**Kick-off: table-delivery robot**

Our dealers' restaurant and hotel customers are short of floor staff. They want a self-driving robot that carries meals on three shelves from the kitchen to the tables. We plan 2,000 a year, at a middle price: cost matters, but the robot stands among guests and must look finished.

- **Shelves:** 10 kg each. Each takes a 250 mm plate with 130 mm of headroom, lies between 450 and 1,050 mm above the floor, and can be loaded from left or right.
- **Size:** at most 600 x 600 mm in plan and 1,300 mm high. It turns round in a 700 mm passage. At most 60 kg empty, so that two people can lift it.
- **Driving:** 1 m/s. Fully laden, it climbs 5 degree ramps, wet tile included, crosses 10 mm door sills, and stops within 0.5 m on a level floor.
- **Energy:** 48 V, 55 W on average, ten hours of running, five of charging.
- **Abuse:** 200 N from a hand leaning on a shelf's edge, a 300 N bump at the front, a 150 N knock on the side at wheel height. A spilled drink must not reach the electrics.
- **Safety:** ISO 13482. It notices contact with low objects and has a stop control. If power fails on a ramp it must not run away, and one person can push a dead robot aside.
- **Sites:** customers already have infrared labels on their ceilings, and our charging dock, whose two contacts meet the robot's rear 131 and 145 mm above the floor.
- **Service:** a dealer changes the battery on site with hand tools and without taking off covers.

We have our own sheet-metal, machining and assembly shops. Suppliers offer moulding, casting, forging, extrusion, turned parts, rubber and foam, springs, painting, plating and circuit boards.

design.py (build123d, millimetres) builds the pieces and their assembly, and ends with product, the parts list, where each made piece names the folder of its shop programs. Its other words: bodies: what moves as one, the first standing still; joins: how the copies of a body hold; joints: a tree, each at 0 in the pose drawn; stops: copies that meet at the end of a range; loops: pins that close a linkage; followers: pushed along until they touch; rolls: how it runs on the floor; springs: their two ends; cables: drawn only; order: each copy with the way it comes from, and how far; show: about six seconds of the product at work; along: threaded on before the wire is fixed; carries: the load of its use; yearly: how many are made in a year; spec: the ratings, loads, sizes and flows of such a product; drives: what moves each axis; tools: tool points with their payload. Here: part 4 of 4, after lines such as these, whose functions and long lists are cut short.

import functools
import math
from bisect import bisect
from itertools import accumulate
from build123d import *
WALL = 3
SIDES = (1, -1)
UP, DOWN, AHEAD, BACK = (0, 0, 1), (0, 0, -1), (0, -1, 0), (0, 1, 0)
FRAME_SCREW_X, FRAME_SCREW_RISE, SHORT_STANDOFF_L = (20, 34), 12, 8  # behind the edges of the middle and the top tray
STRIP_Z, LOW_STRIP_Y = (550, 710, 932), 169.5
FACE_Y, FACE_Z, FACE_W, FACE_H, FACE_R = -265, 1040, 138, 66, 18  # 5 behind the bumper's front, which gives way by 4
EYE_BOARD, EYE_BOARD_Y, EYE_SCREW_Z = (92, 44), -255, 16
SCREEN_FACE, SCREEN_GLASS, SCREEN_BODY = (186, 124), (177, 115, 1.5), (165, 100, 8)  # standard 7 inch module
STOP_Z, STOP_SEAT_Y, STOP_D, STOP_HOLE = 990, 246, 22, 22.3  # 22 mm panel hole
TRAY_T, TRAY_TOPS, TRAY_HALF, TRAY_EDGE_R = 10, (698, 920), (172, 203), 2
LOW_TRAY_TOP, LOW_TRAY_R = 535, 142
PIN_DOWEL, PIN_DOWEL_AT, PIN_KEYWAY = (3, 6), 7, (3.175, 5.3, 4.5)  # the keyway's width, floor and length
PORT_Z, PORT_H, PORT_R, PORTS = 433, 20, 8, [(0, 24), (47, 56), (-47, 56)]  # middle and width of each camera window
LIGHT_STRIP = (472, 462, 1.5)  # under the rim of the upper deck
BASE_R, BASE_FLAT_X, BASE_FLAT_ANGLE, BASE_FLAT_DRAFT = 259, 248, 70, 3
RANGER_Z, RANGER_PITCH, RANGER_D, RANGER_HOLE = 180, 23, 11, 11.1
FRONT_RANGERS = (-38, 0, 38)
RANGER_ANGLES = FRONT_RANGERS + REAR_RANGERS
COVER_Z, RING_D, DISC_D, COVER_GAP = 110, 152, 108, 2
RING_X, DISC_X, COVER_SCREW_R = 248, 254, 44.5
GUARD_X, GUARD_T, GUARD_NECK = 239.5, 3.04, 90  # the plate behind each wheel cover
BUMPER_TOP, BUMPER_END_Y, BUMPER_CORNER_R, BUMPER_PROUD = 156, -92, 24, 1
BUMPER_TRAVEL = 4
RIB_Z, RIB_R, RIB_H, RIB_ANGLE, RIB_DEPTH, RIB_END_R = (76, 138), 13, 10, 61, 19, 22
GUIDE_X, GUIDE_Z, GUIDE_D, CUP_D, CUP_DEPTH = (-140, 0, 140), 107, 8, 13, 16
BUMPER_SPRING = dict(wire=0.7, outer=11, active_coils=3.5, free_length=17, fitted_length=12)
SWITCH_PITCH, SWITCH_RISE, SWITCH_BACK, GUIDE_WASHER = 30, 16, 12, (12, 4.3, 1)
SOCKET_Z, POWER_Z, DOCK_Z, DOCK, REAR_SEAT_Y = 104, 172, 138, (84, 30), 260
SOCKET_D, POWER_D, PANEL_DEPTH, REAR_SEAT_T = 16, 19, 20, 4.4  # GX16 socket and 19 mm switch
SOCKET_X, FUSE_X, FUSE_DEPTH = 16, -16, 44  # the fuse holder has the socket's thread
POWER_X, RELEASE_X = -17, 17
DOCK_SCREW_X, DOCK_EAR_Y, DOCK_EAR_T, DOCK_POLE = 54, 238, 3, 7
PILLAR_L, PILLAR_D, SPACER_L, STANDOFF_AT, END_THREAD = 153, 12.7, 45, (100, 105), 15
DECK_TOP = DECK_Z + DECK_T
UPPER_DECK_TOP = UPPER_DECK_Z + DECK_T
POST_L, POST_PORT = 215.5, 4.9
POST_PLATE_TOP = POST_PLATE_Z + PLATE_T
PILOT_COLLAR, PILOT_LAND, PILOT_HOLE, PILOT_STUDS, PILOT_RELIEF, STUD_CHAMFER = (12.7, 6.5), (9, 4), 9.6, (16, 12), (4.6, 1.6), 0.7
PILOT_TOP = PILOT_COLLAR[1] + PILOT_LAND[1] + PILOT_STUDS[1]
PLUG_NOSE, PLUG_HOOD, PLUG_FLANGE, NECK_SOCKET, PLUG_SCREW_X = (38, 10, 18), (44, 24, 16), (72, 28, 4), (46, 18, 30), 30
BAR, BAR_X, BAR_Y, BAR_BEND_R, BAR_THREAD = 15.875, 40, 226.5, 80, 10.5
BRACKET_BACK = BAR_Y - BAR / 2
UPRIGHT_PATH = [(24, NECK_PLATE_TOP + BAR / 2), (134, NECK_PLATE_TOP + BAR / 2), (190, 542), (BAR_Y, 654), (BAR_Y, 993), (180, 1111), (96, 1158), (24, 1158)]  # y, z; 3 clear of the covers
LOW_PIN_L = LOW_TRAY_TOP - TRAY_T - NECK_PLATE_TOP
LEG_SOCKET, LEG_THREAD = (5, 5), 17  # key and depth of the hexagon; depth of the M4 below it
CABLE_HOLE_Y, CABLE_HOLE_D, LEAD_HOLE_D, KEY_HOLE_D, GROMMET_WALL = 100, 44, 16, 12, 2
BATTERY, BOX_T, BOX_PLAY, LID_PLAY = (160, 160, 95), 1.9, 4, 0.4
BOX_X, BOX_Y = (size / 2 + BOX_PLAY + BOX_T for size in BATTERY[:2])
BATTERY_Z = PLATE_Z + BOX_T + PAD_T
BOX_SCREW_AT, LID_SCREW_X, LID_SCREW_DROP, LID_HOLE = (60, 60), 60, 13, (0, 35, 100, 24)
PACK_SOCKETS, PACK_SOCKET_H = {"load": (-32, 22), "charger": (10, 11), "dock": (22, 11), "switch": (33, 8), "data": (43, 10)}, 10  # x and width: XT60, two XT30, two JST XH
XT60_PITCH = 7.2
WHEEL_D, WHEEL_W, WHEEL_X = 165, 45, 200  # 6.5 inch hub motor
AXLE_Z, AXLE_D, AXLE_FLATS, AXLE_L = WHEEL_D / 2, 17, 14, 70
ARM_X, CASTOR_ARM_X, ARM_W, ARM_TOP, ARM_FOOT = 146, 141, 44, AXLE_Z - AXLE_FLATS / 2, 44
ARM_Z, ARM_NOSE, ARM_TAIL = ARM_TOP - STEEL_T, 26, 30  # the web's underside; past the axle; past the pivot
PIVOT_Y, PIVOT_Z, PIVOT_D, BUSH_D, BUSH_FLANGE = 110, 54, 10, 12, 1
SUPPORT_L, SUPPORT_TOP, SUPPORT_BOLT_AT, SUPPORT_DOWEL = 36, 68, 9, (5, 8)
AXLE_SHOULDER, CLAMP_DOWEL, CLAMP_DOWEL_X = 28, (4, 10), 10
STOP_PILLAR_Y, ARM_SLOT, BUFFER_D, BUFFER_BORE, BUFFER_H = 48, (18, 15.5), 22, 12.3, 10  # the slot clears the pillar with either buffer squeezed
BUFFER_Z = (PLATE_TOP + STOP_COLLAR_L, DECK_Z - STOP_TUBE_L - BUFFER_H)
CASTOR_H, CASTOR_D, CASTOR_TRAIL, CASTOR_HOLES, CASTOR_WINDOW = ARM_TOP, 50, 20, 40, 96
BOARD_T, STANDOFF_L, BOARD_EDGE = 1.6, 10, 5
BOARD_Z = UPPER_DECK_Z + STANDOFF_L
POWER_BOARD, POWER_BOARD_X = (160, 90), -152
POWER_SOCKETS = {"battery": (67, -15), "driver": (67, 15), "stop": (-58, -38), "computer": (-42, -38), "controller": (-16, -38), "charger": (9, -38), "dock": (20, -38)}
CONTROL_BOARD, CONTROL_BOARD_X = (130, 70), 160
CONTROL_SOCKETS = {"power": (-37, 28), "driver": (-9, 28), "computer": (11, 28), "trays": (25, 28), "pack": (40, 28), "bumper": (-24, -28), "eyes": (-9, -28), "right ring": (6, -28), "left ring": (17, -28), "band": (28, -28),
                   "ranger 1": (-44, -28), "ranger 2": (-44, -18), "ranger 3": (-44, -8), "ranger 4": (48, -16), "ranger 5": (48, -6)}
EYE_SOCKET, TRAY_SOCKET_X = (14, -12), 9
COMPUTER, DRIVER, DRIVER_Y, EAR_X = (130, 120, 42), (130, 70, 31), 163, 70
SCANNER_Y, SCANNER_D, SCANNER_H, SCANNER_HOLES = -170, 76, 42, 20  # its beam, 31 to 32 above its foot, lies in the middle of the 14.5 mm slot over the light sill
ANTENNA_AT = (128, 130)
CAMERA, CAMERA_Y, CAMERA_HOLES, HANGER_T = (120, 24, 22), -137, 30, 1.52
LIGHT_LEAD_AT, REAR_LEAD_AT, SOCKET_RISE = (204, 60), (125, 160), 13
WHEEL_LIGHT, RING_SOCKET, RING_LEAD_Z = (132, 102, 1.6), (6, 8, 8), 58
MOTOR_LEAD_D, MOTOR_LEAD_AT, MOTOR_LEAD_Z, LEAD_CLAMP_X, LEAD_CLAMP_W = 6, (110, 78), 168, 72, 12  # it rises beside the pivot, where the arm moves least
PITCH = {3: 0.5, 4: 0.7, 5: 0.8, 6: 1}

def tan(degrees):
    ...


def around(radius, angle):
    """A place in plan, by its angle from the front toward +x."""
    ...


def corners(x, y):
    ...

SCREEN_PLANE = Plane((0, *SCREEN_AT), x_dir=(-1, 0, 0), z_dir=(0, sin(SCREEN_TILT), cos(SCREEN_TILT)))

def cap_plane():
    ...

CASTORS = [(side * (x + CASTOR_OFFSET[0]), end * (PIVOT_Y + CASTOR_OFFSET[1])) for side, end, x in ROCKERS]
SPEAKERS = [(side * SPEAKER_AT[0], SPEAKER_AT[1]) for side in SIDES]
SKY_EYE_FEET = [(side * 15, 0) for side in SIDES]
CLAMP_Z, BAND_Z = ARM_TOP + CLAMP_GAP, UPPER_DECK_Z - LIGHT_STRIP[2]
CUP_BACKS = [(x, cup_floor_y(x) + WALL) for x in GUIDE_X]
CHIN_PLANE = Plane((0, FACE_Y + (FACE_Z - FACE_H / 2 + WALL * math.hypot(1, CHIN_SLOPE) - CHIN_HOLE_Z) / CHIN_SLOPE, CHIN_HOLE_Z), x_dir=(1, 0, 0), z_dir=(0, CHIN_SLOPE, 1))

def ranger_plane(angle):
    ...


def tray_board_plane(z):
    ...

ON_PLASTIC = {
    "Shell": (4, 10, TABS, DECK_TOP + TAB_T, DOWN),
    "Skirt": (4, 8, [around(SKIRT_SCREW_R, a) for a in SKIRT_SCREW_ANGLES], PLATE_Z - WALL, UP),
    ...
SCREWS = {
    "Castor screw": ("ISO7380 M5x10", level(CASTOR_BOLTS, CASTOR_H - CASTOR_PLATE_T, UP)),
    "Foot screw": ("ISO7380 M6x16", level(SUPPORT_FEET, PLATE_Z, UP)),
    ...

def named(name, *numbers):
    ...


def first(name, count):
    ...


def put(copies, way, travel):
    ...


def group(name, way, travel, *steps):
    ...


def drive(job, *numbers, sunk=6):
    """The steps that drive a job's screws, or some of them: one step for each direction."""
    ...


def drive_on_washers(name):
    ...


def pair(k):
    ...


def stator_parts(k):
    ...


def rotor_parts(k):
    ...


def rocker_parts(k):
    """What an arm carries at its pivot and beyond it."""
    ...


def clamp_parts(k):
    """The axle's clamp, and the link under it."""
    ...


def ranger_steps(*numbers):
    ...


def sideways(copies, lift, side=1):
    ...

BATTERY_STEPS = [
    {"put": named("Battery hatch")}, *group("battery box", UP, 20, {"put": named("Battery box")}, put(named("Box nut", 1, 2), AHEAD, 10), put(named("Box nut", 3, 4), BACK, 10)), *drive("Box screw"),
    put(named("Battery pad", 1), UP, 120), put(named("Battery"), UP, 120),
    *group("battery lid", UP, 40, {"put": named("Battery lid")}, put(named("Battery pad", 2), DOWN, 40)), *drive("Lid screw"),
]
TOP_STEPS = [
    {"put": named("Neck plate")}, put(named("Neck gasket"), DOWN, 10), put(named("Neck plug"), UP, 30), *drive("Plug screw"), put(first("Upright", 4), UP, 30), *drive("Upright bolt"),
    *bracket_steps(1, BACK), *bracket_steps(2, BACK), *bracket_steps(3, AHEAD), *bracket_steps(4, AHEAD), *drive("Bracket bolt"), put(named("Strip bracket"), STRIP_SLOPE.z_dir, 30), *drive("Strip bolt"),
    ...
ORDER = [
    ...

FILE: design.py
    put(first("Pilot", 4), UP, 25),
    *group("front shell", AHEAD, 270, {"put": named("Front shell")}, put(named("Light sill"), UP, 10), *ranger_steps(1, 2, 3),
           put(first("Bumper spring", 3), AHEAD, 40), put(named("Bumper"), AHEAD, 180), put(first("Guide washer", 3), BACK, 40), *drive("Guide screw"),
           *[put(named("Bump switch", k) + named("Switch plunger", k), BACK, 40) for k in (1, 2, 3)], *drive("Switch screw")),
    *group("rear shell", BACK, 270, {"put": named("Rear shell")}, put(named("Charge socket") + named("Fuse") + named("Power switch") + named("Release switch"), BACK, 50), put(first("Socket nut", 2) + first("Switch nut", 2), AHEAD, 50),
           *ranger_steps(4, 5), put(named("Dock block") + first("Dock contact", 2), AHEAD, 40), *drive("Dock screw")),
    *drive_on_washers("Shell"), put(named("Skirt"), DOWN, 60), *drive_on_washers("Skirt"), put(named("Light ring"), UP, 280), *drive_on_washers("Light"),
    *group("battery", DOWN, 150, *BATTERY_STEPS), *drive("Hatch screw"),
    *group("waist", UP, 270, {"put": named("Waist")}, {"put": named("Camera window"), "path": [[0, 7, 0], [0, 0, -230]]}, put(named("Waist cap"), cap_plane().z_dir, 30)), *drive_on_washers("Waist"),
    *group("top", UP, 40, *TOP_STEPS), put(first("Tray leg", 4), UP, 90),
    sideways(named("Low tray"), 40), *drive("Leg screw"), sideways(named("Tray", 1), 5), *drive("Tray screw", 1, 2, 3, 4), sideways(named("Tray", 2), 5), *drive("Tray screw", 5, 6, 7, 8),
    sideways(first("Bottle", 6), 5),
]


def cable(d, *route, finish="black rubber", to="frame"):
    """Straight runs between the points of a route, with bends of three and a quarter diameters; the last bend and the end are on the body named."""
    points = [Vector(p) for p in route]
    ways = [(b - a).normalized() for a, b in zip(points, points[1:])]
    through = [(points[0], ways[0])]
    for at, before, after in zip(points[1:], ways, ways[1:]):
        reach = 3.25 * d * tan(before.get_angle(after) / 2)
        through += [(at - before * reach, before), (at + after * reach, after)]
    through.append((points[-1], ways[-1]))
    bodies = ["frame"] * (len(through) - 3) + [to] * 3
    return {"d": d, "finish": finish, "through": [[body, [round(v, 2) for v in at], [round(v, 3) for v in way]] for body, (at, way) in zip(bodies, through)]}


def riser(board_x, socket, z):
    """From a plug on a board of the upper deck straight up to z."""
    return [(board_x - socket[1], socket[0], height) for height in (BOARD_Z + BOARD_T, z)]


def power(socket, z):
    return riser(POWER_BOARD_X, POWER_SOCKETS[socket], z)


def control(socket, z):
    return riser(CONTROL_BOARD_X, CONTROL_SOCKETS[socket], z)


CASE_Z = UPPER_DECK_TOP + SOCKET_RISE
COMPUTER_FACE, DRIVER_FACE, INLET_X = COMPUTER[1] / 2 + 1, DRIVER_Y - DRIVER[1] / 2 - 1, -COMPUTER[0] / 2 - 1
PACK_TOP, PACK_LEAD_Z, BAND_LEAD_Z = BATTERY_Z + BATTERY[2] + PACK_SOCKET_H, 160, BAND_Z - 12
POLES, POWER_WIRE = ((1, "red plastic"), (-1, "black plastic")), 3.6  # plus and minus, each 2.5 mm2
PLUG_Z, SOCKET_FOOT = UPRIGHT_PATH[0][1], POST_PLATE_TOP + 3 - NECK_SOCKET[2]
FOLD_Z, INNER_FOLD_Y, OUTER_FOLD_Y = (695, 735, 850, 892), BAR_Y + 2, BAR_Y + 9.5
TRUNK = [(PLUG_HOOD[1] / 2, PLUG_Z), *UPRIGHT_PATH[1:]]


def computer(x, end, run):
    """From a socket of the computer, straight out."""
    return [(x, end * y, CASE_Z) for y in (COMPUTER_FACE, COMPUTER_FACE + run)]


def trunk(x, end, stop):
    """From the hood of the neck plug, up between two uprights."""
    return [(x, end * y, z) for y, z in TRUNK[:stop]]


def folded(d, x, y):
    """Up between the uprights with a fold of slack, so that a cover can be held off and unplugged."""
    (start, low, high, end), half = FOLD_Z, 6.55 * d
    return trunk(x, 1 if y > 0 else -1, 4) + [(u, y, z) for u, z in ((x, start), (-half, low), (-half, high), (0, high), (0, low), (half, low), (half, high + 12), (x, end))]


def through_decks(side, place, low, high):
    """Up through the two bushings at the rear of one side; place is one of three, side by side."""
    u, v = around(3, 120 * place)
    return [(side * (REAR_LEAD_AT[0] + u), REAR_LEAD_AT[1] + v, z) for z in (low, high)]


def to_neck(x):
    """Up into the neck socket."""
    return [(x, 0, SOCKET_FOOT - 40), (x, 0, SOCKET_FOOT)]


def strip_lead(x, z):
    """From the trunk to a plug behind a tray board."""
    plane = tray_board_plane(z)
    return [plane.from_local_coords((x, 0, -run)) for run in (12, 0)]


def ranger_lead(angle):
    return [ranger_plane(angle).from_local_coords((0, -5, -run)) for run in (36, 13)]


def switch_lead(k, way):
    x, y = CUP_BACKS[k]
    return [(x, y + SWITCH_RISE + SWITCH_BACK + run, GUIDE_Z + 5 * way) for run in (20, 0)]


def band_pad(y):
    """Up to the end of the light strip, which comes with its lead on."""
    x = math.sqrt((sum(LIGHT_STRIP[:2]) / 4) ** 2 - y**2)
    return [(x, y, BAND_LEAD_Z), (x, y, BAND_Z)]


def from_pack(socket, aside=0.0):
    """Up out of a socket of the pack, and back over the lid."""
    x = PACK_SOCKETS[socket][0] + aside
    return [(x, LID_HOLE[1], PACK_TOP), (x, LID_HOLE[1], PACK_LEAD_Z), (x, BOX_Y + 20, PACK_LEAD_Z)]


def xt60(socket, pole, z):
    """From one pole of an XT60 on the power board straight up to z."""
    return [(x, y - pole * XT60_PITCH / 2, height) for x, y, height in power(socket, z)]


def to_power_board(pole):
    """Through both decks, side by side."""
    x, y, z = pole * POWER_WIRE, CABLE_HOLE_Y - 12, 302 + 3 * pole
    return [(x, 150, PACK_LEAD_Z - 7), (x, y, PACK_LEAD_Z - 7), (x, y, z), (-70, 66 - pole * POWER_WIRE, z), *xt60("battery", pole, z)[::-1]]


def motor_supply(pole, finish):
    y, z = DRIVER_Y - pole * POWER_WIRE, 288 + 3 * pole
    return cable(POWER_WIRE, *xt60("driver", pole, z), (-100, y, z), (-100, y, CASE_Z), (INLET_X, y, CASE_Z), finish=finish)


def ranger_cable(k, x):
    """Each range sensor has a lead and a plug of its own."""
    y, z = -CABLE_HOLE_Y - 4, 296 - 5 * k
    return cable(3, *control(f"ranger {k}", z), (70, -68, z), (x, y, z), (x, y, RANGER_Z - 5), *ranger_lead(RANGER_ANGLES[k - 1]))


def eye_lead(side, y):
    return [(side * EYE_SOCKET[0], at, FACE_Z + EYE_SOCKET[1]) for at in (y, EYE_BOARD_Y + BOARD_T)]


def motor_lead(side, arm):
    """A clamp under the deck holds it. From there it hangs free of the battery box, and lies along the arm with a bow that takes the wheel's travel."""
    (x, y), socket, hole = MOTOR_LEAD_AT, side * 9, CABLE_HOLE_Y + 6
    return cable(MOTOR_LEAD_D, (socket, DRIVER_FACE, CASE_Z), (socket, hole, CASE_Z), (socket, hole, MOTOR_LEAD_Z), (side * 48, y, MOTOR_LEAD_Z), (side * x, y, MOTOR_LEAD_Z), (side * x, y, AXLE_Z),
                 (side * x, 0, AXLE_Z), (side * (WHEEL_X - AXLE_L + 20), 0, AXLE_Z), to=arm)


def wheel_light_lead(side, *from_board):
    """Down through both decks to the plug on the ring's back, with a bow that lets the guard come out before it is unplugged."""
    (x, y), z, plug_x = LIGHT_LEAD_AT, COVER_Z + RING_LEAD_Z, GUARD_X - RING_SOCKET[2] + 2
    way = [(x - 2.5, y, from_board[-1][2]), (x - 2.5, y, z - 8), (188, 100, z - 8), (222, 100, z), (plug_x, 40, z), (plug_x, RING_SOCKET[0] / 2, z)]
    return cable(2.5, *from_board, *[(side * u, v, w) for u, v, w in way])


# The pack's leads hang in bows behind it, long enough to unplug it 140 mm lower, under its hatch.
# The ties that hold the runs to posts, pillars and uprights are not drawn
FUSE_END, PANEL_BACK, DOCK_BACK = REAR_SEAT_Y - FUSE_DEPTH, REAR_SEAT_Y - PANEL_DEPTH, DOCK_EAR_Y - DOCK_EAR_T
CABLES = [
    cable(POWER_WIRE, *from_pack("load", -XT60_PITCH / 2), (-85, 145, 110), (FUSE_X, 185, SOCKET_Z), (FUSE_X, FUSE_END, SOCKET_Z), finish="red plastic"),  # pack to fuse
    cable(POWER_WIRE, (FUSE_X, FUSE_END + 6, SOCKET_Z + SOCKET_D / 2), (FUSE_X, FUSE_END + 6, PACK_LEAD_Z - 7), (POWER_WIRE, 195, PACK_LEAD_Z - 7), *to_power_board(1), finish="red plastic"),  # fuse to power board
    cable(POWER_WIRE, *from_pack("load", XT60_PITCH / 2), (-62, 140, 128), (-35, 190, 135), *to_power_board(-1), finish="black plastic"),  # return
    cable(5, *from_pack("charger"), (45, 140, 105), (SOCKET_X, 200, SOCKET_Z), (SOCKET_X, PANEL_BACK, SOCKET_Z)),  # charge socket, 2 x 0.75 mm2
    cable(5, *from_pack("dock"), (64, 145, 118), (30, 200, DOCK_Z), (30, DOCK_BACK, DOCK_Z)),  # dock contacts, 2 x 0.75 mm2
    cable(3, *from_pack("switch"), (82, 155, 132), (POWER_X, 212, POWER_Z), (POWER_X, PANEL_BACK, POWER_Z)),  # power switch
    cable(3, *from_pack("data"), (84, 132, 112), (112, 192, 112), *through_decks(1, 0, 150, 274), (108, 120, 274), *control("pack", 274)[::-1]),  # the pack's CAN
    cable(2.5, (SOCKET_X, PANEL_BACK, SOCKET_Z - 5), (SOCKET_X, 220, SOCKET_Z - 5), (0, 205, 94), (-105, 188, 100), *through_decks(-1, 0, 135, 278), (-98, 90, 278), *power("charger", 278)[::-1]),  # the charger's plug is in
    cable(2.5, (-30, DOCK_BACK, DOCK_Z), (-30, 212, DOCK_Z), *through_decks(-1, 2, 150, 272), (-104, 90, 272), *power("dock", 272)[::-1]),  # the dock's voltage
    cable(4, (RELEASE_X, PANEL_BACK, POWER_Z), (RELEASE_X, 220, POWER_Z), *through_decks(1, 2, 160, CASE_Z + 4), (45, 228, CASE_Z), (45, 2 * DRIVER_Y - DRIVER_FACE, CASE_Z)),  # brake release, 2 x 1 mm2
    *[motor_supply(*pole) for pole in POLES],
    cable(4, *power("computer", 276), (-92, 0, 276), (-92, 0, CASE_Z), (INLET_X, 0, CASE_Z)),  # computer supply
    cable(6, *power("controller", 296), *control("power", 296)[::-1]),  # controller supply, relay commands and feedback
    cable(4, *power("stop", 310), *to_neck(-16), finish="yellow plastic"), cable(4, *folded(4, 0, OUTER_FOLD_Y), (0, OUTER_FOLD_Y, STOP_Z - STOP_D / 2), finish="yellow plastic"),  # both stop loops
    motor_lead(1, "left arm"), motor_lead(-1, "right arm"),
    cable(4, *control("driver", 287), (60, 70, 287), (45, 108, 287), (45, 108, CASE_Z), (45, DRIVER_FACE, CASE_Z)),  # CAN, both stop inputs and forward inhibit
    cable(3, *computer(27, 1, 19), (27, COMPUTER_FACE + 19, 305), *control("computer", 305)[::-1]),  # serial link
    cable(3, *control("trays", 318), *to_neck(8)), cable(3, *trunk(-TRAY_SOCKET_X, 1, 2), (-TRAY_SOCKET_X, 196, 528), (-TRAY_SOCKET_X, 196, STRIP_Z[0]), strip_lead(-TRAY_SOCKET_X, STRIP_Z[0])[1]),  # tray boards, in a chain
    cable(3, *strip_lead(TRAY_SOCKET_X, STRIP_Z[0])[::-1], (TRAY_SOCKET_X, 205, 580), (TRAY_SOCKET_X, BRACKET_BACK + 3, TRUNK[3][1]), *strip_lead(TRAY_SOCKET_X, STRIP_Z[1])),
    cable(3, *strip_lead(-TRAY_SOCKET_X, STRIP_Z[1])[::-1], *strip_lead(-TRAY_SOCKET_X, STRIP_Z[2])),
    *[ranger_cable(k, x) for k, x in enumerate((-2, 5, 12), 1)],
    *[cable(3, *control(f"ranger {k}", z), *through_decks(side, 1, RANGER_Z - 8, z)[::-1], *ranger_lead(RANGER_ANGLES[k - 1])) for k, side, z in ((4, 1, 284), (5, -1, 313))],
    cable(3, *control("bumper", 304), (55, -60, 304), (6, -92, 304), (6, -92, 145), (*switch_lead(2, 1)[0][:2], 145), *switch_lead(2, 1)),  # bump switches, in a chain
    cable(3, *switch_lead(2, -1)[::-1], *switch_lead(1, -1)), cable(3, *switch_lead(1, 1)[::-1], *switch_lead(0, 1)),
    cable(3, *control("band", 268), *[(LIGHT_LEAD_AT[0] + 2.5, LIGHT_LEAD_AT[1], z) for z in (268, BAND_LEAD_Z)], *band_pad(LIGHT_LEAD_AT[1] + 22)),  # light band
    wheel_light_lead(1, *control("left ring", 274)), wheel_light_lead(-1, *control("right ring", 282), (145, 52, 282), (-185, 52, 282)),
    cable(4, *control("eyes", 325), *to_neck(16)), cable(4, *folded(4, -EYE_SOCKET[0], -OUTER_FOLD_Y), (-EYE_SOCKET[0], -OUTER_FOLD_Y, 930), (-EYE_SOCKET[0], -BAR_Y, TRUNK[4][1]), *eye_lead(-1, -222)),  # eyes
    cable(2.5, *[CHIN_PLANE.from_local_coords((EYE_SOCKET[0], 0, run)) for run in (5, 21)], *eye_lead(1, -236)),  # chin sensor
    cable(4, *computer(-9, -1, 29), (-9, -90, DECK_TOP + 11), (-9, SCANNER_Y + SCANNER_D / 2 - 1, DECK_TOP + 11)),  # scanner
    cable(4, *computer(-27, -1, 15), (-27, -76, 300), (-27, -165, 330), (-27, CAMERA_Y, 385), (-27, CAMERA_Y, PORT_Z - CAMERA[2] / 2)),  # depth camera
    cable(4, *computer(9, -1, 15), (9, -76, 325), *to_neck(0)), cable(4, *trunk(6, -1, 8)),  # ceiling camera
    cable(4.5, *computer(9, 1, 15), (9, COMPUTER_FACE + 15, 330), *to_neck(-8)),  # screen
    cable(4.5, *folded(4.5, 15, INNER_FOLD_Y), (15, *TRUNK[4]), (15, 182, 1080), *[SCREEN_PLANE.from_local_coords((-15, 0, -SCREEN_BODY[2] - run)) for run in (19, 0)]),
    *[cable(3, *computer(x, -1, 56), (at[0], at[1] + 37, UPPER_DECK_TOP + 20), (at[0], at[1] + 15, UPPER_DECK_TOP + 20)) for x, at in zip((27, -45), SPEAKERS)],  # speakers
    cable(2.5, *computer(45, 1, 21), *[(ANTENNA_AT[0], y, CASE_Z) for y in (COMPUTER_FACE + 21, ANTENNA_AT[1] - 7)]),  # antenna
]


def made(material, finish, *names):
    return {name: {"folder": name.lower().replace(" ", "_"), "material": material, "finish": finish} for name in names}


def bought(what, grams, finish="black plastic", **words):
    return {"bought": what, "grams": grams, "finish": finish, **words}


def thread(male, d, start, end, pitch=None):
    return {"male": male, "d": d, "pitch": pitch or PITCH[d], "from": list(start), "to": list(end)}


def tapped(d, places, z, depth):
    return [thread(False, d, (x, y, z), (x, y, z + depth)) for x, y in places]


def panel_part(what, grams, finish, d):
    return bought(what, grams, finish, threads=[thread(True, d, (0, 0, 0), (0, 0, -12), 1)])


def panel_nut(d):
    return bought(f"panel nut M{d}x1", d / 6, "nickel", material="brass C360", threads=[thread(False, d, (0, 0, 0), (0, 0, 3), 1)])


MOTOR = "hub motor 6.5 inch, brushless 48 V 150 W, with two 6003 bearings, Hall sensors and 1024-line encoder"
CASTOR = "swivel castor 50 mm, polyurethane tread, ball bearings, 40 kg"
SWITCH = "plunger limit switch 30 V 1 A, normally closed, with return spring"
DOCK_UNIT = "two-pole docking contact block 60 V 10 A"
PIECES = {
    **made("ABS", "white plastic", "Left liner", "Right liner", "Rear skin", "Front skin", "Hood", "Face pod", "Waist cap", "Front shell", "Rear shell", "Wheel disc", "Tray", "Low tray"),
    **made("ABS", "#6a3d8f plastic", "Waist"), **made("ABS", "dark grey plastic", "Skirt"), **made("PC-ABS", "white plastic", "Bumper"),
    **made("PC", "#3020ff plastic", "Light ring", "Light sill"), **made("PC", "#20f090 plastic", "Wheel ring"),  # translucent
    **made("PC", "black plastic", "Sensor strip"), **made("PC", "#452d60 plastic", "Camera window"),  # dyed dark, clear to infrared
    **made("acrylic", "black plastic", "Visor", "Sky window"), **made("acrylic", "#2828ff plastic", "Eye"),
    **made("mild steel S235", "zinc steel", "Bottom plate", "Castor saddle", "Pivot support", "Swing arm", "Castor arm", "Tray bracket", "Pillar", "Battery hatch"),
    **made("steel DC01", "zinc steel", "Lower deck", "Upper deck", "Battery box", "Battery lid", "Camera hanger", "Strip bracket"), **made("mild steel S235", "dark grey paint", "Wheel guard"),
    **made("aluminium 5052-H32", "aluminium", "Post plate", "Neck plate", "Top bridge"),
    **made("aluminium 6063-T6", "aluminium", "Post", "Upright", "Axle clamp", "Stop collar", "Stop tube"), **made("aluminium 6061-T6", "aluminium", "Tray pin"), **made("stainless steel 303", "stainless steel", "Tray leg", "Pilot"),
    **made("steel C45", "blackened steel", "Pivot pin"), **made("spring steel", "steel", "Bumper spring"),
    **made("rubber NR", "black rubber", "Buffer"), **made("foam", "black rubber", "Battery pad"), **made("FR4", "green", "Power board", "Control board", "Eye board", "Tray board"),
    "Motor stator": bought(MOTOR, 1150, "steel", material="steel C45"), "Motor winding": bought(MOTOR, 380, "copper"), "Motor magnets": bought(MOTOR, 230, "nickel"),
    "Motor drum": bought(MOTOR, 560, "black paint"), "Motor cover": bought(MOTOR, 170, "black paint"), "Encoder ring": bought(MOTOR, 8), "Tyre": bought(MOTOR, 390, "black rubber"),
    "Bearing inner ring": bought(MOTOR, 14, "steel"), "Bearing outer ring": bought(MOTOR, 25, "steel"),
    "Castor plate": bought(CASTOR, 80, "zinc steel"), "Castor fork": bought(CASTOR, 55, "zinc steel"), "Castor wheel": bought(CASTOR, 48, "grey rubber"),
    "Bush": bought("flanged polymer plain bearing 10 x 12 x 4", 0.5, "grey plastic", material="acetal (POM)"),
    "Thrust washer": bought("polymer thrust washer 10 x 18 x 1", 0.3, "grey plastic", material="acetal (POM)"),
    "Spacer": bought("hex spacer M6 x 45, male-female", 28, "zinc steel", material="free-cutting steel 11SMnPb30", threads=[thread(True, 6, (0, 0, 0), (0, 0, -12)), thread(False, 6, (0, 0, SPACER_L), (0, 0, SPACER_L - 14))]),
    "Grommet": bought("nylon snap bushing 44 mm, for 3 mm plate", 3, material="PA6"),
    "Lead grommet": bought("nylon snap bushing 16 mm, for 3 mm plate", 0.7, material="PA6"), "Lead clamp": bought("nylon stand-off cable clamp 6 mm, for an M4 screw", 3, material="PA6"),
    "Well cap": bought("white silicone blanking plug for a 12 mm hole", 0.3, "white rubber", material="silicone"), "Strip pad": bought("soft silicone pad 7 x 6 x 6.5, 30 Shore A, self-adhesive", 0.3, "black rubber", material="silicone"),
    "Neck plug": bought("blind-mate drawer plug, 32 contacts with shielded pairs, 30 V 3 A, sealed hood and flange", 45),
    "Neck socket": bought("blind-mate drawer socket, 32 contacts with shielded pairs, 30 V 3 A, its insert floating 1 mm", 35),
    "Neck gasket": bought("closed-cell EPDM foam tape 8 x 5, self-adhesive", 5, "black rubber", material="foam"),
    "Battery": bought("lithium-ion pack 48 V 12 Ah with protection board, thermistor, XT60 outlet, two one-way XT30 charge ports, switch socket and CAN gauge", 4500, "blue plastic"),
    "Fuse": panel_part("panel fuse holder M16 with 6.3 x 32 fuse, 20 A 125 V DC", 25, "black plastic", SOCKET_D),
    "Computer": bought("fanless computer 12 V 15 W with four USB 3 ports of 0.9 A each, wireless and audio amplifier", 750, "blackened steel"),
    "Wheel driver": bought("two-channel servo driver for hub motors 48 V 15 A, CAN, with two stop inputs, limit inputs and a dynamic brake that shorts the windings through a release loop when disabled or off", 420, "blackened steel"),
    "Laser scanner": bought("laser scanner 5 V 3 W, 25 m, USB", 190, threads=tapped(3, corners(SCANNER_HOLES, SCANNER_HOLES), 0, 8)),
    "Depth camera": bought("depth camera 5 V 2.5 W, USB", 110, threads=[thread(False, 3, (side * CAMERA_HOLES, CAMERA[1] / 2, 0), (side * CAMERA_HOLES, CAMERA[1] / 2 - 7, 0)) for side in SIDES]),
    "Ceiling camera": bought("infrared label camera 5 V 2 W, 120 degrees, USB", 80, threads=tapped(3, SKY_EYE_FEET, 0, 8)),
    "Touch screen": bought("7 inch touch screen 165 x 100, 5 V 3 W, with cover glass", 220), "Speaker": bought("speaker 4 ohm 5 W, 50 mm", 70),
    "Antenna": bought("2.4 GHz stud antenna", 20, threads=[thread(True, 6, (0, 0, 0), (0, 0, -12))]),
    "Chin sensor": bought("infrared distance sensor, three windows, 5 V 0.2 W", 8), "Range sensor": bought("ultrasonic range sensor 5 V 0.1 W", 9),
    "Bump switch": bought(SWITCH, 8), "Switch plunger": bought(SWITCH, 1, "red plastic"),
    "Charge socket": panel_part("GX16 charge socket, four pins, 60 V 7 A", 14, "nickel", SOCKET_D), "Socket nut": panel_nut(SOCKET_D),
    "Power switch": panel_part("latching push switch 19 mm, 60 V 1 A", 18, "nickel", POWER_D), "Switch nut": panel_nut(POWER_D),
    "Release switch": panel_part("latching push switch 19 mm, 60 V 10 A", 20, "nickel", POWER_D),
    "Stop button": panel_part("emergency stop button 22 mm, short body, two normally closed contacts 24 V 3 A", 45, "red plastic", STOP_D), "Button nut": panel_nut(STOP_D),
    "Dock block": bought(DOCK_UNIT, 60), "Dock contact": bought(DOCK_UNIT, 14, "nickel"),
    "Light strip": bought("LED strip, blue, 5 mm, side-bendable, 5 V 4 W, self-adhesive, with lead and plug", 15, "white plastic"), "Wheel light": bought("LED ring 132 mm, green, 5 V 1 W, self-adhesive, with a two-pole socket on its back", 18, "white plastic"),
    "Bottle": bought("bottle of water 350 ml", 370, "clear", material="PET", prop=True),
    **{name: {"bought": f"CLINCH M{d}"} for name, d in (("Clamp nut", 6), ("Foot nut", 6), ("Saddle nut", 6), ("Bracket nut", 5), ("Deck nut", 4), ("Box nut", 4))},
    **{name: {"bought": f"ISO2338 {d}x{length}"} for name, (d, length) in (("Support dowel", SUPPORT_DOWEL), ("Clamp dowel", CLAMP_DOWEL), ("Saddle dowel", CLAMP_DOWEL), ("Pin dowel", PIN_DOWEL))},
    **{f"{name} washer": {"bought": f"ISO7089 M{sizes[0]}"} for name, sizes in ON_PLASTIC.items()},
    "Antenna nut": {"bought": "ISO7040 M6"}, "Clip": {"bought": "DIN6799 8"},
    **{name: {"bought": f"STANDOFF M3x{length}"} for name, length in (("Standoff", STANDOFF_L), ("Wing standoff", STANDOFF_L), ("Bracket standoff", STANDOFF_L), ("Short standoff", SHORT_STANDOFF_L))},
    "Guide washer": bought("wide washer DIN 9021 M4", 0.8, "zinc steel", material="mild steel S235"),
    **{job: {"bought": size} for job, (size, seats) in SCREWS.items()},
}
PIECES["Pilot"]["threads"] = [thread(True, 6, (0, 0, -PILOT_RELIEF[1]), (0, 0, -PILOT_STUDS[0])), thread(True, 6, (0, 0, PILOT_TOP - PILOT_STUDS[1] + PILOT_RELIEF[1]), (0, 0, PILOT_TOP))]
PIECES["Tray leg"]["threads"] = tapped(6, [(0, 0)], 0, END_THREAD) + tapped(4, [(0, 0)], LOW_PIN_L - LEG_THREAD, LEG_THREAD - LEG_SOCKET[1])
PIECES["Post"]["threads"] = tapped(6, [(0, 0)], 0, END_THREAD) + tapped(6, [(0, 0)], POST_L, -END_THREAD)

HANDS = list(enumerate(("left", "right"), 1))
ARMS = first("Swing arm", 2) + first("Castor arm", 2)
# Clinch nuts, standoffs and dowels: how many each copy of a sheet piece takes
PRESSED = {"Standoff": [("Upper deck-1", 8)], "Deck nut": [("Lower deck-1", 12)], "Box nut": [("Battery box-1", 4)], "Support dowel": [("Bottom plate-1", 8)], "Wing standoff": [("Top bridge-1", 4)],
           "Foot nut": [(copy, 2) for copy in first("Pivot support", 4)],
           **{name: [(copy, 2) for copy in ARMS] for name in ("Saddle nut", "Saddle dowel")}, **{name: [(copy, 2) for copy in ARMS[:2]] for name in ("Clamp nut", "Clamp dowel")},
           **{name: [(copy, 2) for copy in first("Tray bracket", 4)] for name in ("Bracket nut", "Pin dowel")},
           **{name: [(copy, 2) for copy in named("Tray bracket", k, k + 2)] for k, name in enumerate(("Bracket standoff", "Short standoff"), 1)}}


def arm_stop(web_z, buffer_z):
    """The angle at which a face of the swing arm's web meets the far edge of a buffer."""
    reach, rise = PIVOT_Y - STOP_PILLAR_Y + BUFFER_D / 2, buffer_z - PIVOT_Z
    return round(math.degrees(math.asin((web_z - PIVOT_Z) / math.hypot(reach, rise)) - math.atan2(rise, reach)), 2)


ARM_RANGE = [arm_stop(ARM_TOP, BUFFER_Z[1]), arm_stop(ARM_Z, BUFFER_Z[0] + BUFFER_H)]
ROCKER_BODIES = [f"{hand} {arm}" for arm in ("arm", "castor arm") for k, hand in HANDS]

product = {
    "name": "Three-tray delivery robot",
    "yearly": 2000,
    "pieces": PIECES,
    "bodies": {
        "frame": named("Bottom plate"),
        **{f"{hand} arm": named("Swing arm", k) + rocker_parts(k) + clamp_parts(k) + stator_parts(k) for k, hand in HANDS},
        **{f"{hand} castor arm": named("Castor arm", k) + rocker_parts(k + 2) for k, hand in HANDS},
        **{f"{hand} wheel": rotor_parts(k) for k, hand in HANDS},
        **{f"castor {part} {k}": named(f"Castor {part}", k) for part in ("fork", "wheel") for k in range(1, 5)},
        "bumper": named("Bumper") + first("Guide washer", 3) + first("Guide screw", 3),
        **{f"plunger {k}": named("Switch plunger", k) for k in (1, 2, 3)},
    },

    "joins": [
        *[[f"Bush-{n}", arm, "press"] for k, arm in enumerate(ARMS + ARMS[:2], 1) for n in pair(k)],
        *[[f"Clip-{k}", f"Pivot pin-{k}", "snap"] for k in range(1, 7)],
        *[[f"Buffer-{k + more}", f"Pillar-{k}", "press"] for k, hand in HANDS for more in (0, 2)],
        *[[f"Grommet-{k}", deck, "snap"] for n, deck in enumerate(("Lower deck-1", "Upper deck-1"), 1) for k in pair(n)],
        *[[f"{name}-{k}", sheet, "press"] for name, lots in PRESSED.items() for k, sheet in enumerate([copy for copy, count in lots for n in range(count)], 1)],
        *[[f"Lead grommet-{k}", deck, "snap"] for k, deck in enumerate(["Lower deck-1"] * 4 + ["Upper deck-1"] * 4, 1)],
        *[[copy, "Hood-1", "press"] for copy in first("Well cap", 4)],
        *[[copy, "Dock block-1", "press"] for copy in first("Dock contact", 2)],  # the contacts come fixed in their block as sold
        *[[f"Range sensor-{k}", "Front shell-1" if angle in FRONT_RANGERS else "Rear shell-1", "glue"] for k, angle in enumerate(RANGER_ANGLES, 1)],
        *[[f"Wheel light-{k}", f"Wheel guard-{k}", "glue"] for k, hand in HANDS],
        ["Light strip-1", "Upper deck-1", "glue"], ["Camera window-1", "Waist-1", "glue"], ["Waist cap-1", "Waist-1", "snap"], ["Touch screen-1", "Hood-1", "glue"],
        ["Light sill-1", "Front shell-1", "glue"], ["Sky window-1", "Hood-1", "glue"], ["Neck gasket-1", "Neck plate-1", "glue"],
        ["Battery pad-1", "Battery box-1", "glue"], ["Battery pad-2", "Battery lid-1", "glue"],  # the foam is self-adhesive
        *[[copy, "Face pod-1", "glue"] for copy in ("Visor-1", "Eye-1", "Eye-2", "Chin sensor-1")],
        *[[f"Strip pad-{n}", f"Tray board-{k}", "glue"] for k in (1, 2, 3) for n in pair(k)],
        *[[f"Bottle-{k}", f"Tray-{(k + 2) // 3}", "rests"] for k in range(1, 7)],
    ],
    "joints": [
        # The floor moves the rockers: above 0 the drive wheel drops into a dip, and the castors on its side rise.
        *[{"name": f"{hand} suspension", "type": "hinge", "on": "frame", "moves": f"{hand} arm", "at": [side * ARM_X, PIVOT_Y, PIVOT_Z], "axis": [1, 0, 0], "range": ARM_RANGE} for side, (k, hand) in zip(SIDES, HANDS)],
        *[{"name": f"{hand} front rocker", "type": "hinge", "on": "frame", "moves": f"{hand} castor arm", "at": [side * CASTOR_ARM_X, -PIVOT_Y, PIVOT_Z], "axis": [1, 0, 0]} for side, (k, hand) in zip(SIDES, HANDS)],
        *[{"name": f"{hand} wheel", "type": "hinge", "on": f"{hand} arm", "moves": f"{hand} wheel", "at": [side * WHEEL_X, 0, AXLE_Z], "axis": [1, 0, 0]} for side, (k, hand) in zip(SIDES, HANDS)],
        *[{"name": f"swivel {k}", "type": "hinge", "on": ROCKER_BODIES[k - 1], "moves": f"castor fork {k}", "at": [x, y, CASTOR_H - 8], "axis": [0, 0, 1]} for k, (x, y) in enumerate(CASTORS, 1)],
        *[{"name": f"castor {k}", "type": "hinge", "on": f"castor fork {k}", "moves": f"castor wheel {k}", "at": [x, y + CASTOR_TRAIL, CASTOR_D / 2], "axis": [1, 0, 0]} for k, (x, y) in enumerate(CASTORS, 1)],
        {"name": "bumper", "type": "slide", "on": "frame", "moves": "bumper", "at": [*CUP_BACKS[1], GUIDE_Z], "axis": [0, 1, 0], "range": [0, BUMPER_TRAVEL]},
        *[{"name": f"plunger {k}", "type": "slide", "on": "frame", "moves": f"plunger {k}", "at": [x, y + SWITCH_RISE, GUIDE_Z], "axis": [0, 1, 0], "range": [0, BUMPER_TRAVEL]} for k, (x, y) in enumerate(CUP_BACKS, 1)],
    ],
    "loops": [{"between": [f"{hand} castor arm", f"{hand} arm"], "at": [side * CASTOR_ARM_X, 0, PIVOT_Z], "axis": [1, 0, 0], "type": "slot", "along": [0, 1, 0]} for side, (k, hand) in zip(SIDES, HANDS)],
    "stops": [
        *[{"joint": f"{hand} suspension", "at": at, "between": [f"Swing arm-{k}", f"Buffer-{k + more}"]} for k, hand in HANDS for at, more in zip(ARM_RANGE, (2, 0))],
        {"joint": "bumper", "at": 0, "between": ["Guide washer-2", "Front shell-1"]},
        {"joint": "bumper", "at": BUMPER_TRAVEL, "between": ["Bumper-1", "Front shell-1"]},
    ],
    "followers": [{"joint": f"plunger {k}", "between": [f"Switch plunger-{k}", f"Guide screw-{k}"], "toward": -1} for k in (1, 2, 3)],
    "springs": [{"copy": f"Bumper spring-{k}", "from": ["frame", [x, y - WALL, GUIDE_Z]], "to": ["bumper", [x, y - WALL - BUMPER_SPRING["fitted_length"], GUIDE_Z]]} for k, (x, y) in enumerate(CUP_BACKS, 1)],
    "rolls": {"along": [0, -1, 0], "wheels": [[f"{hand} wheel", f"Tyre-{k}"] for k, hand in HANDS] + [[f"castor {k}", f"Castor wheel-{k}"] for k in range(1, 5)]},
    "drives": [{"joint": f"{hand} wheel", "by": [f"Motor stator-{k}", f"Motor magnets-{k}"], "rated": 5, "peak": 12, "speed": 700, "brake": False} for k, hand in HANDS],
    "tools": [{"on": copy, "at": [0, 0, z], "payload_kg": 10} for copy, z in zip(("Low tray-1", "Tray-1", "Tray-2"), (LOW_TRAY_TOP, *TRAY_TOPS))],
    "carries": [{"on": [copy], "newtons": 100} for copy in ("Low tray-1", "Tray-1", "Tray-2")],
    # 48 V: the pack, 20 A at most, on a 2.5 mm2 pair through the fuse in the rear shell to the power board, where its minus is bonded to the chassis. The power switch wakes it.
    #   Socket and dock charge it at 3 A, each by its own port. The pack reports its charge and current on CAN; the power board measures the pack's and the dock's voltage for the controller.
    #   The charger's plug bridges two more pins of the socket, which holds the motor relays off and tells the controller.
    # 48 V for the motors: through the power board's two DC relays in series, 12 A peak, on a 2.5 mm2 pair to the wheel driver, and from it three phases, Hall and encoder lines in one lead to each hub motor.
    #   Each contact of the stop button feeds one stop input of the driver, one of the controller, and one of these relays; the second also feeds the precharge relay. Either contact alone stops the drives and cuts them off.
    #   The driver brakes at once, at 1.25 m/s2, which leaves the laden robot on all its castors on the level, but not down a 5 degree ramp, and the relays drop about a second later.
    #   Disabled or off, it shorts the windings through the release switch in the rear shell; opened, that lets the robot be pushed, and keeps the driver disabled.
    #   The controller closes the first relay, then the precharge relay, watches the driver's capacitors charge, and closes the second; a welded contact or two stop loops that disagree show there, and it does not start.
    #   The bump switches' loop goes to the controller and to the driver's forward limit input.
    # 12 V, 5 A: the power board's first converter, for the computer with all that it feeds, and the relays' coils; 3.3 A at most.
    # 5 V, 3 A: its second converter, for the control board, and from there, each on a plug of its own, the light band, both wheel lights, five range sensors, bump switches, tray boards, and eye board with chin sensor; 1.7 A at most.
    # USB 5 V, four ports of 0.9 A: the computer, for the scanner (0.6 A), the screen (0.6), the depth camera (0.5) and the ceiling camera (0.4); it also drives the speakers. The control board commands the driver by CAN.
    # All five leads of the hoop (stop button, tray boards, eyes, ceiling camera, screen) pass the neck plug, which mates as the hoop comes down on its pilots.
    "cables": CABLES,
    "order": ORDER,
    "show": [
        {"light": True, "seconds": 0.5},
        {"move": {"roll": 600}, "seconds": 2},
        {"move": {"bumper": BUMPER_TRAVEL}, "seconds": 0.4},
        {"move": {"bumper": 0, **{f"swivel {k}": 180 for k in range(1, 5)}}, "seconds": 0.8},
        {"move": {"roll": 0}, "seconds": 2},
    ],
    "spec": {"size": [500, None, 1200], "grams": 50000, "volts": 48, "watts": 55, "run_hours": 10,
             "loads": [{"on": "Tray-1", "newtons": 200, "way": list(DOWN), "at": [TRAY_HALF[0] - 12, 0, TRAY_TOPS[0]]}, {"on": "Bumper-1", "newtons": 300, "way": list(BACK), "at": [0, -BASE_R - BUMPER_PROUD - RIB_H, RIB_Z[1]]},
                       {"on": "Wheel disc-1", "newtons": 150, "way": [-1, 0, 0], "at": [DISC_X, 0, COVER_Z]}]},
}
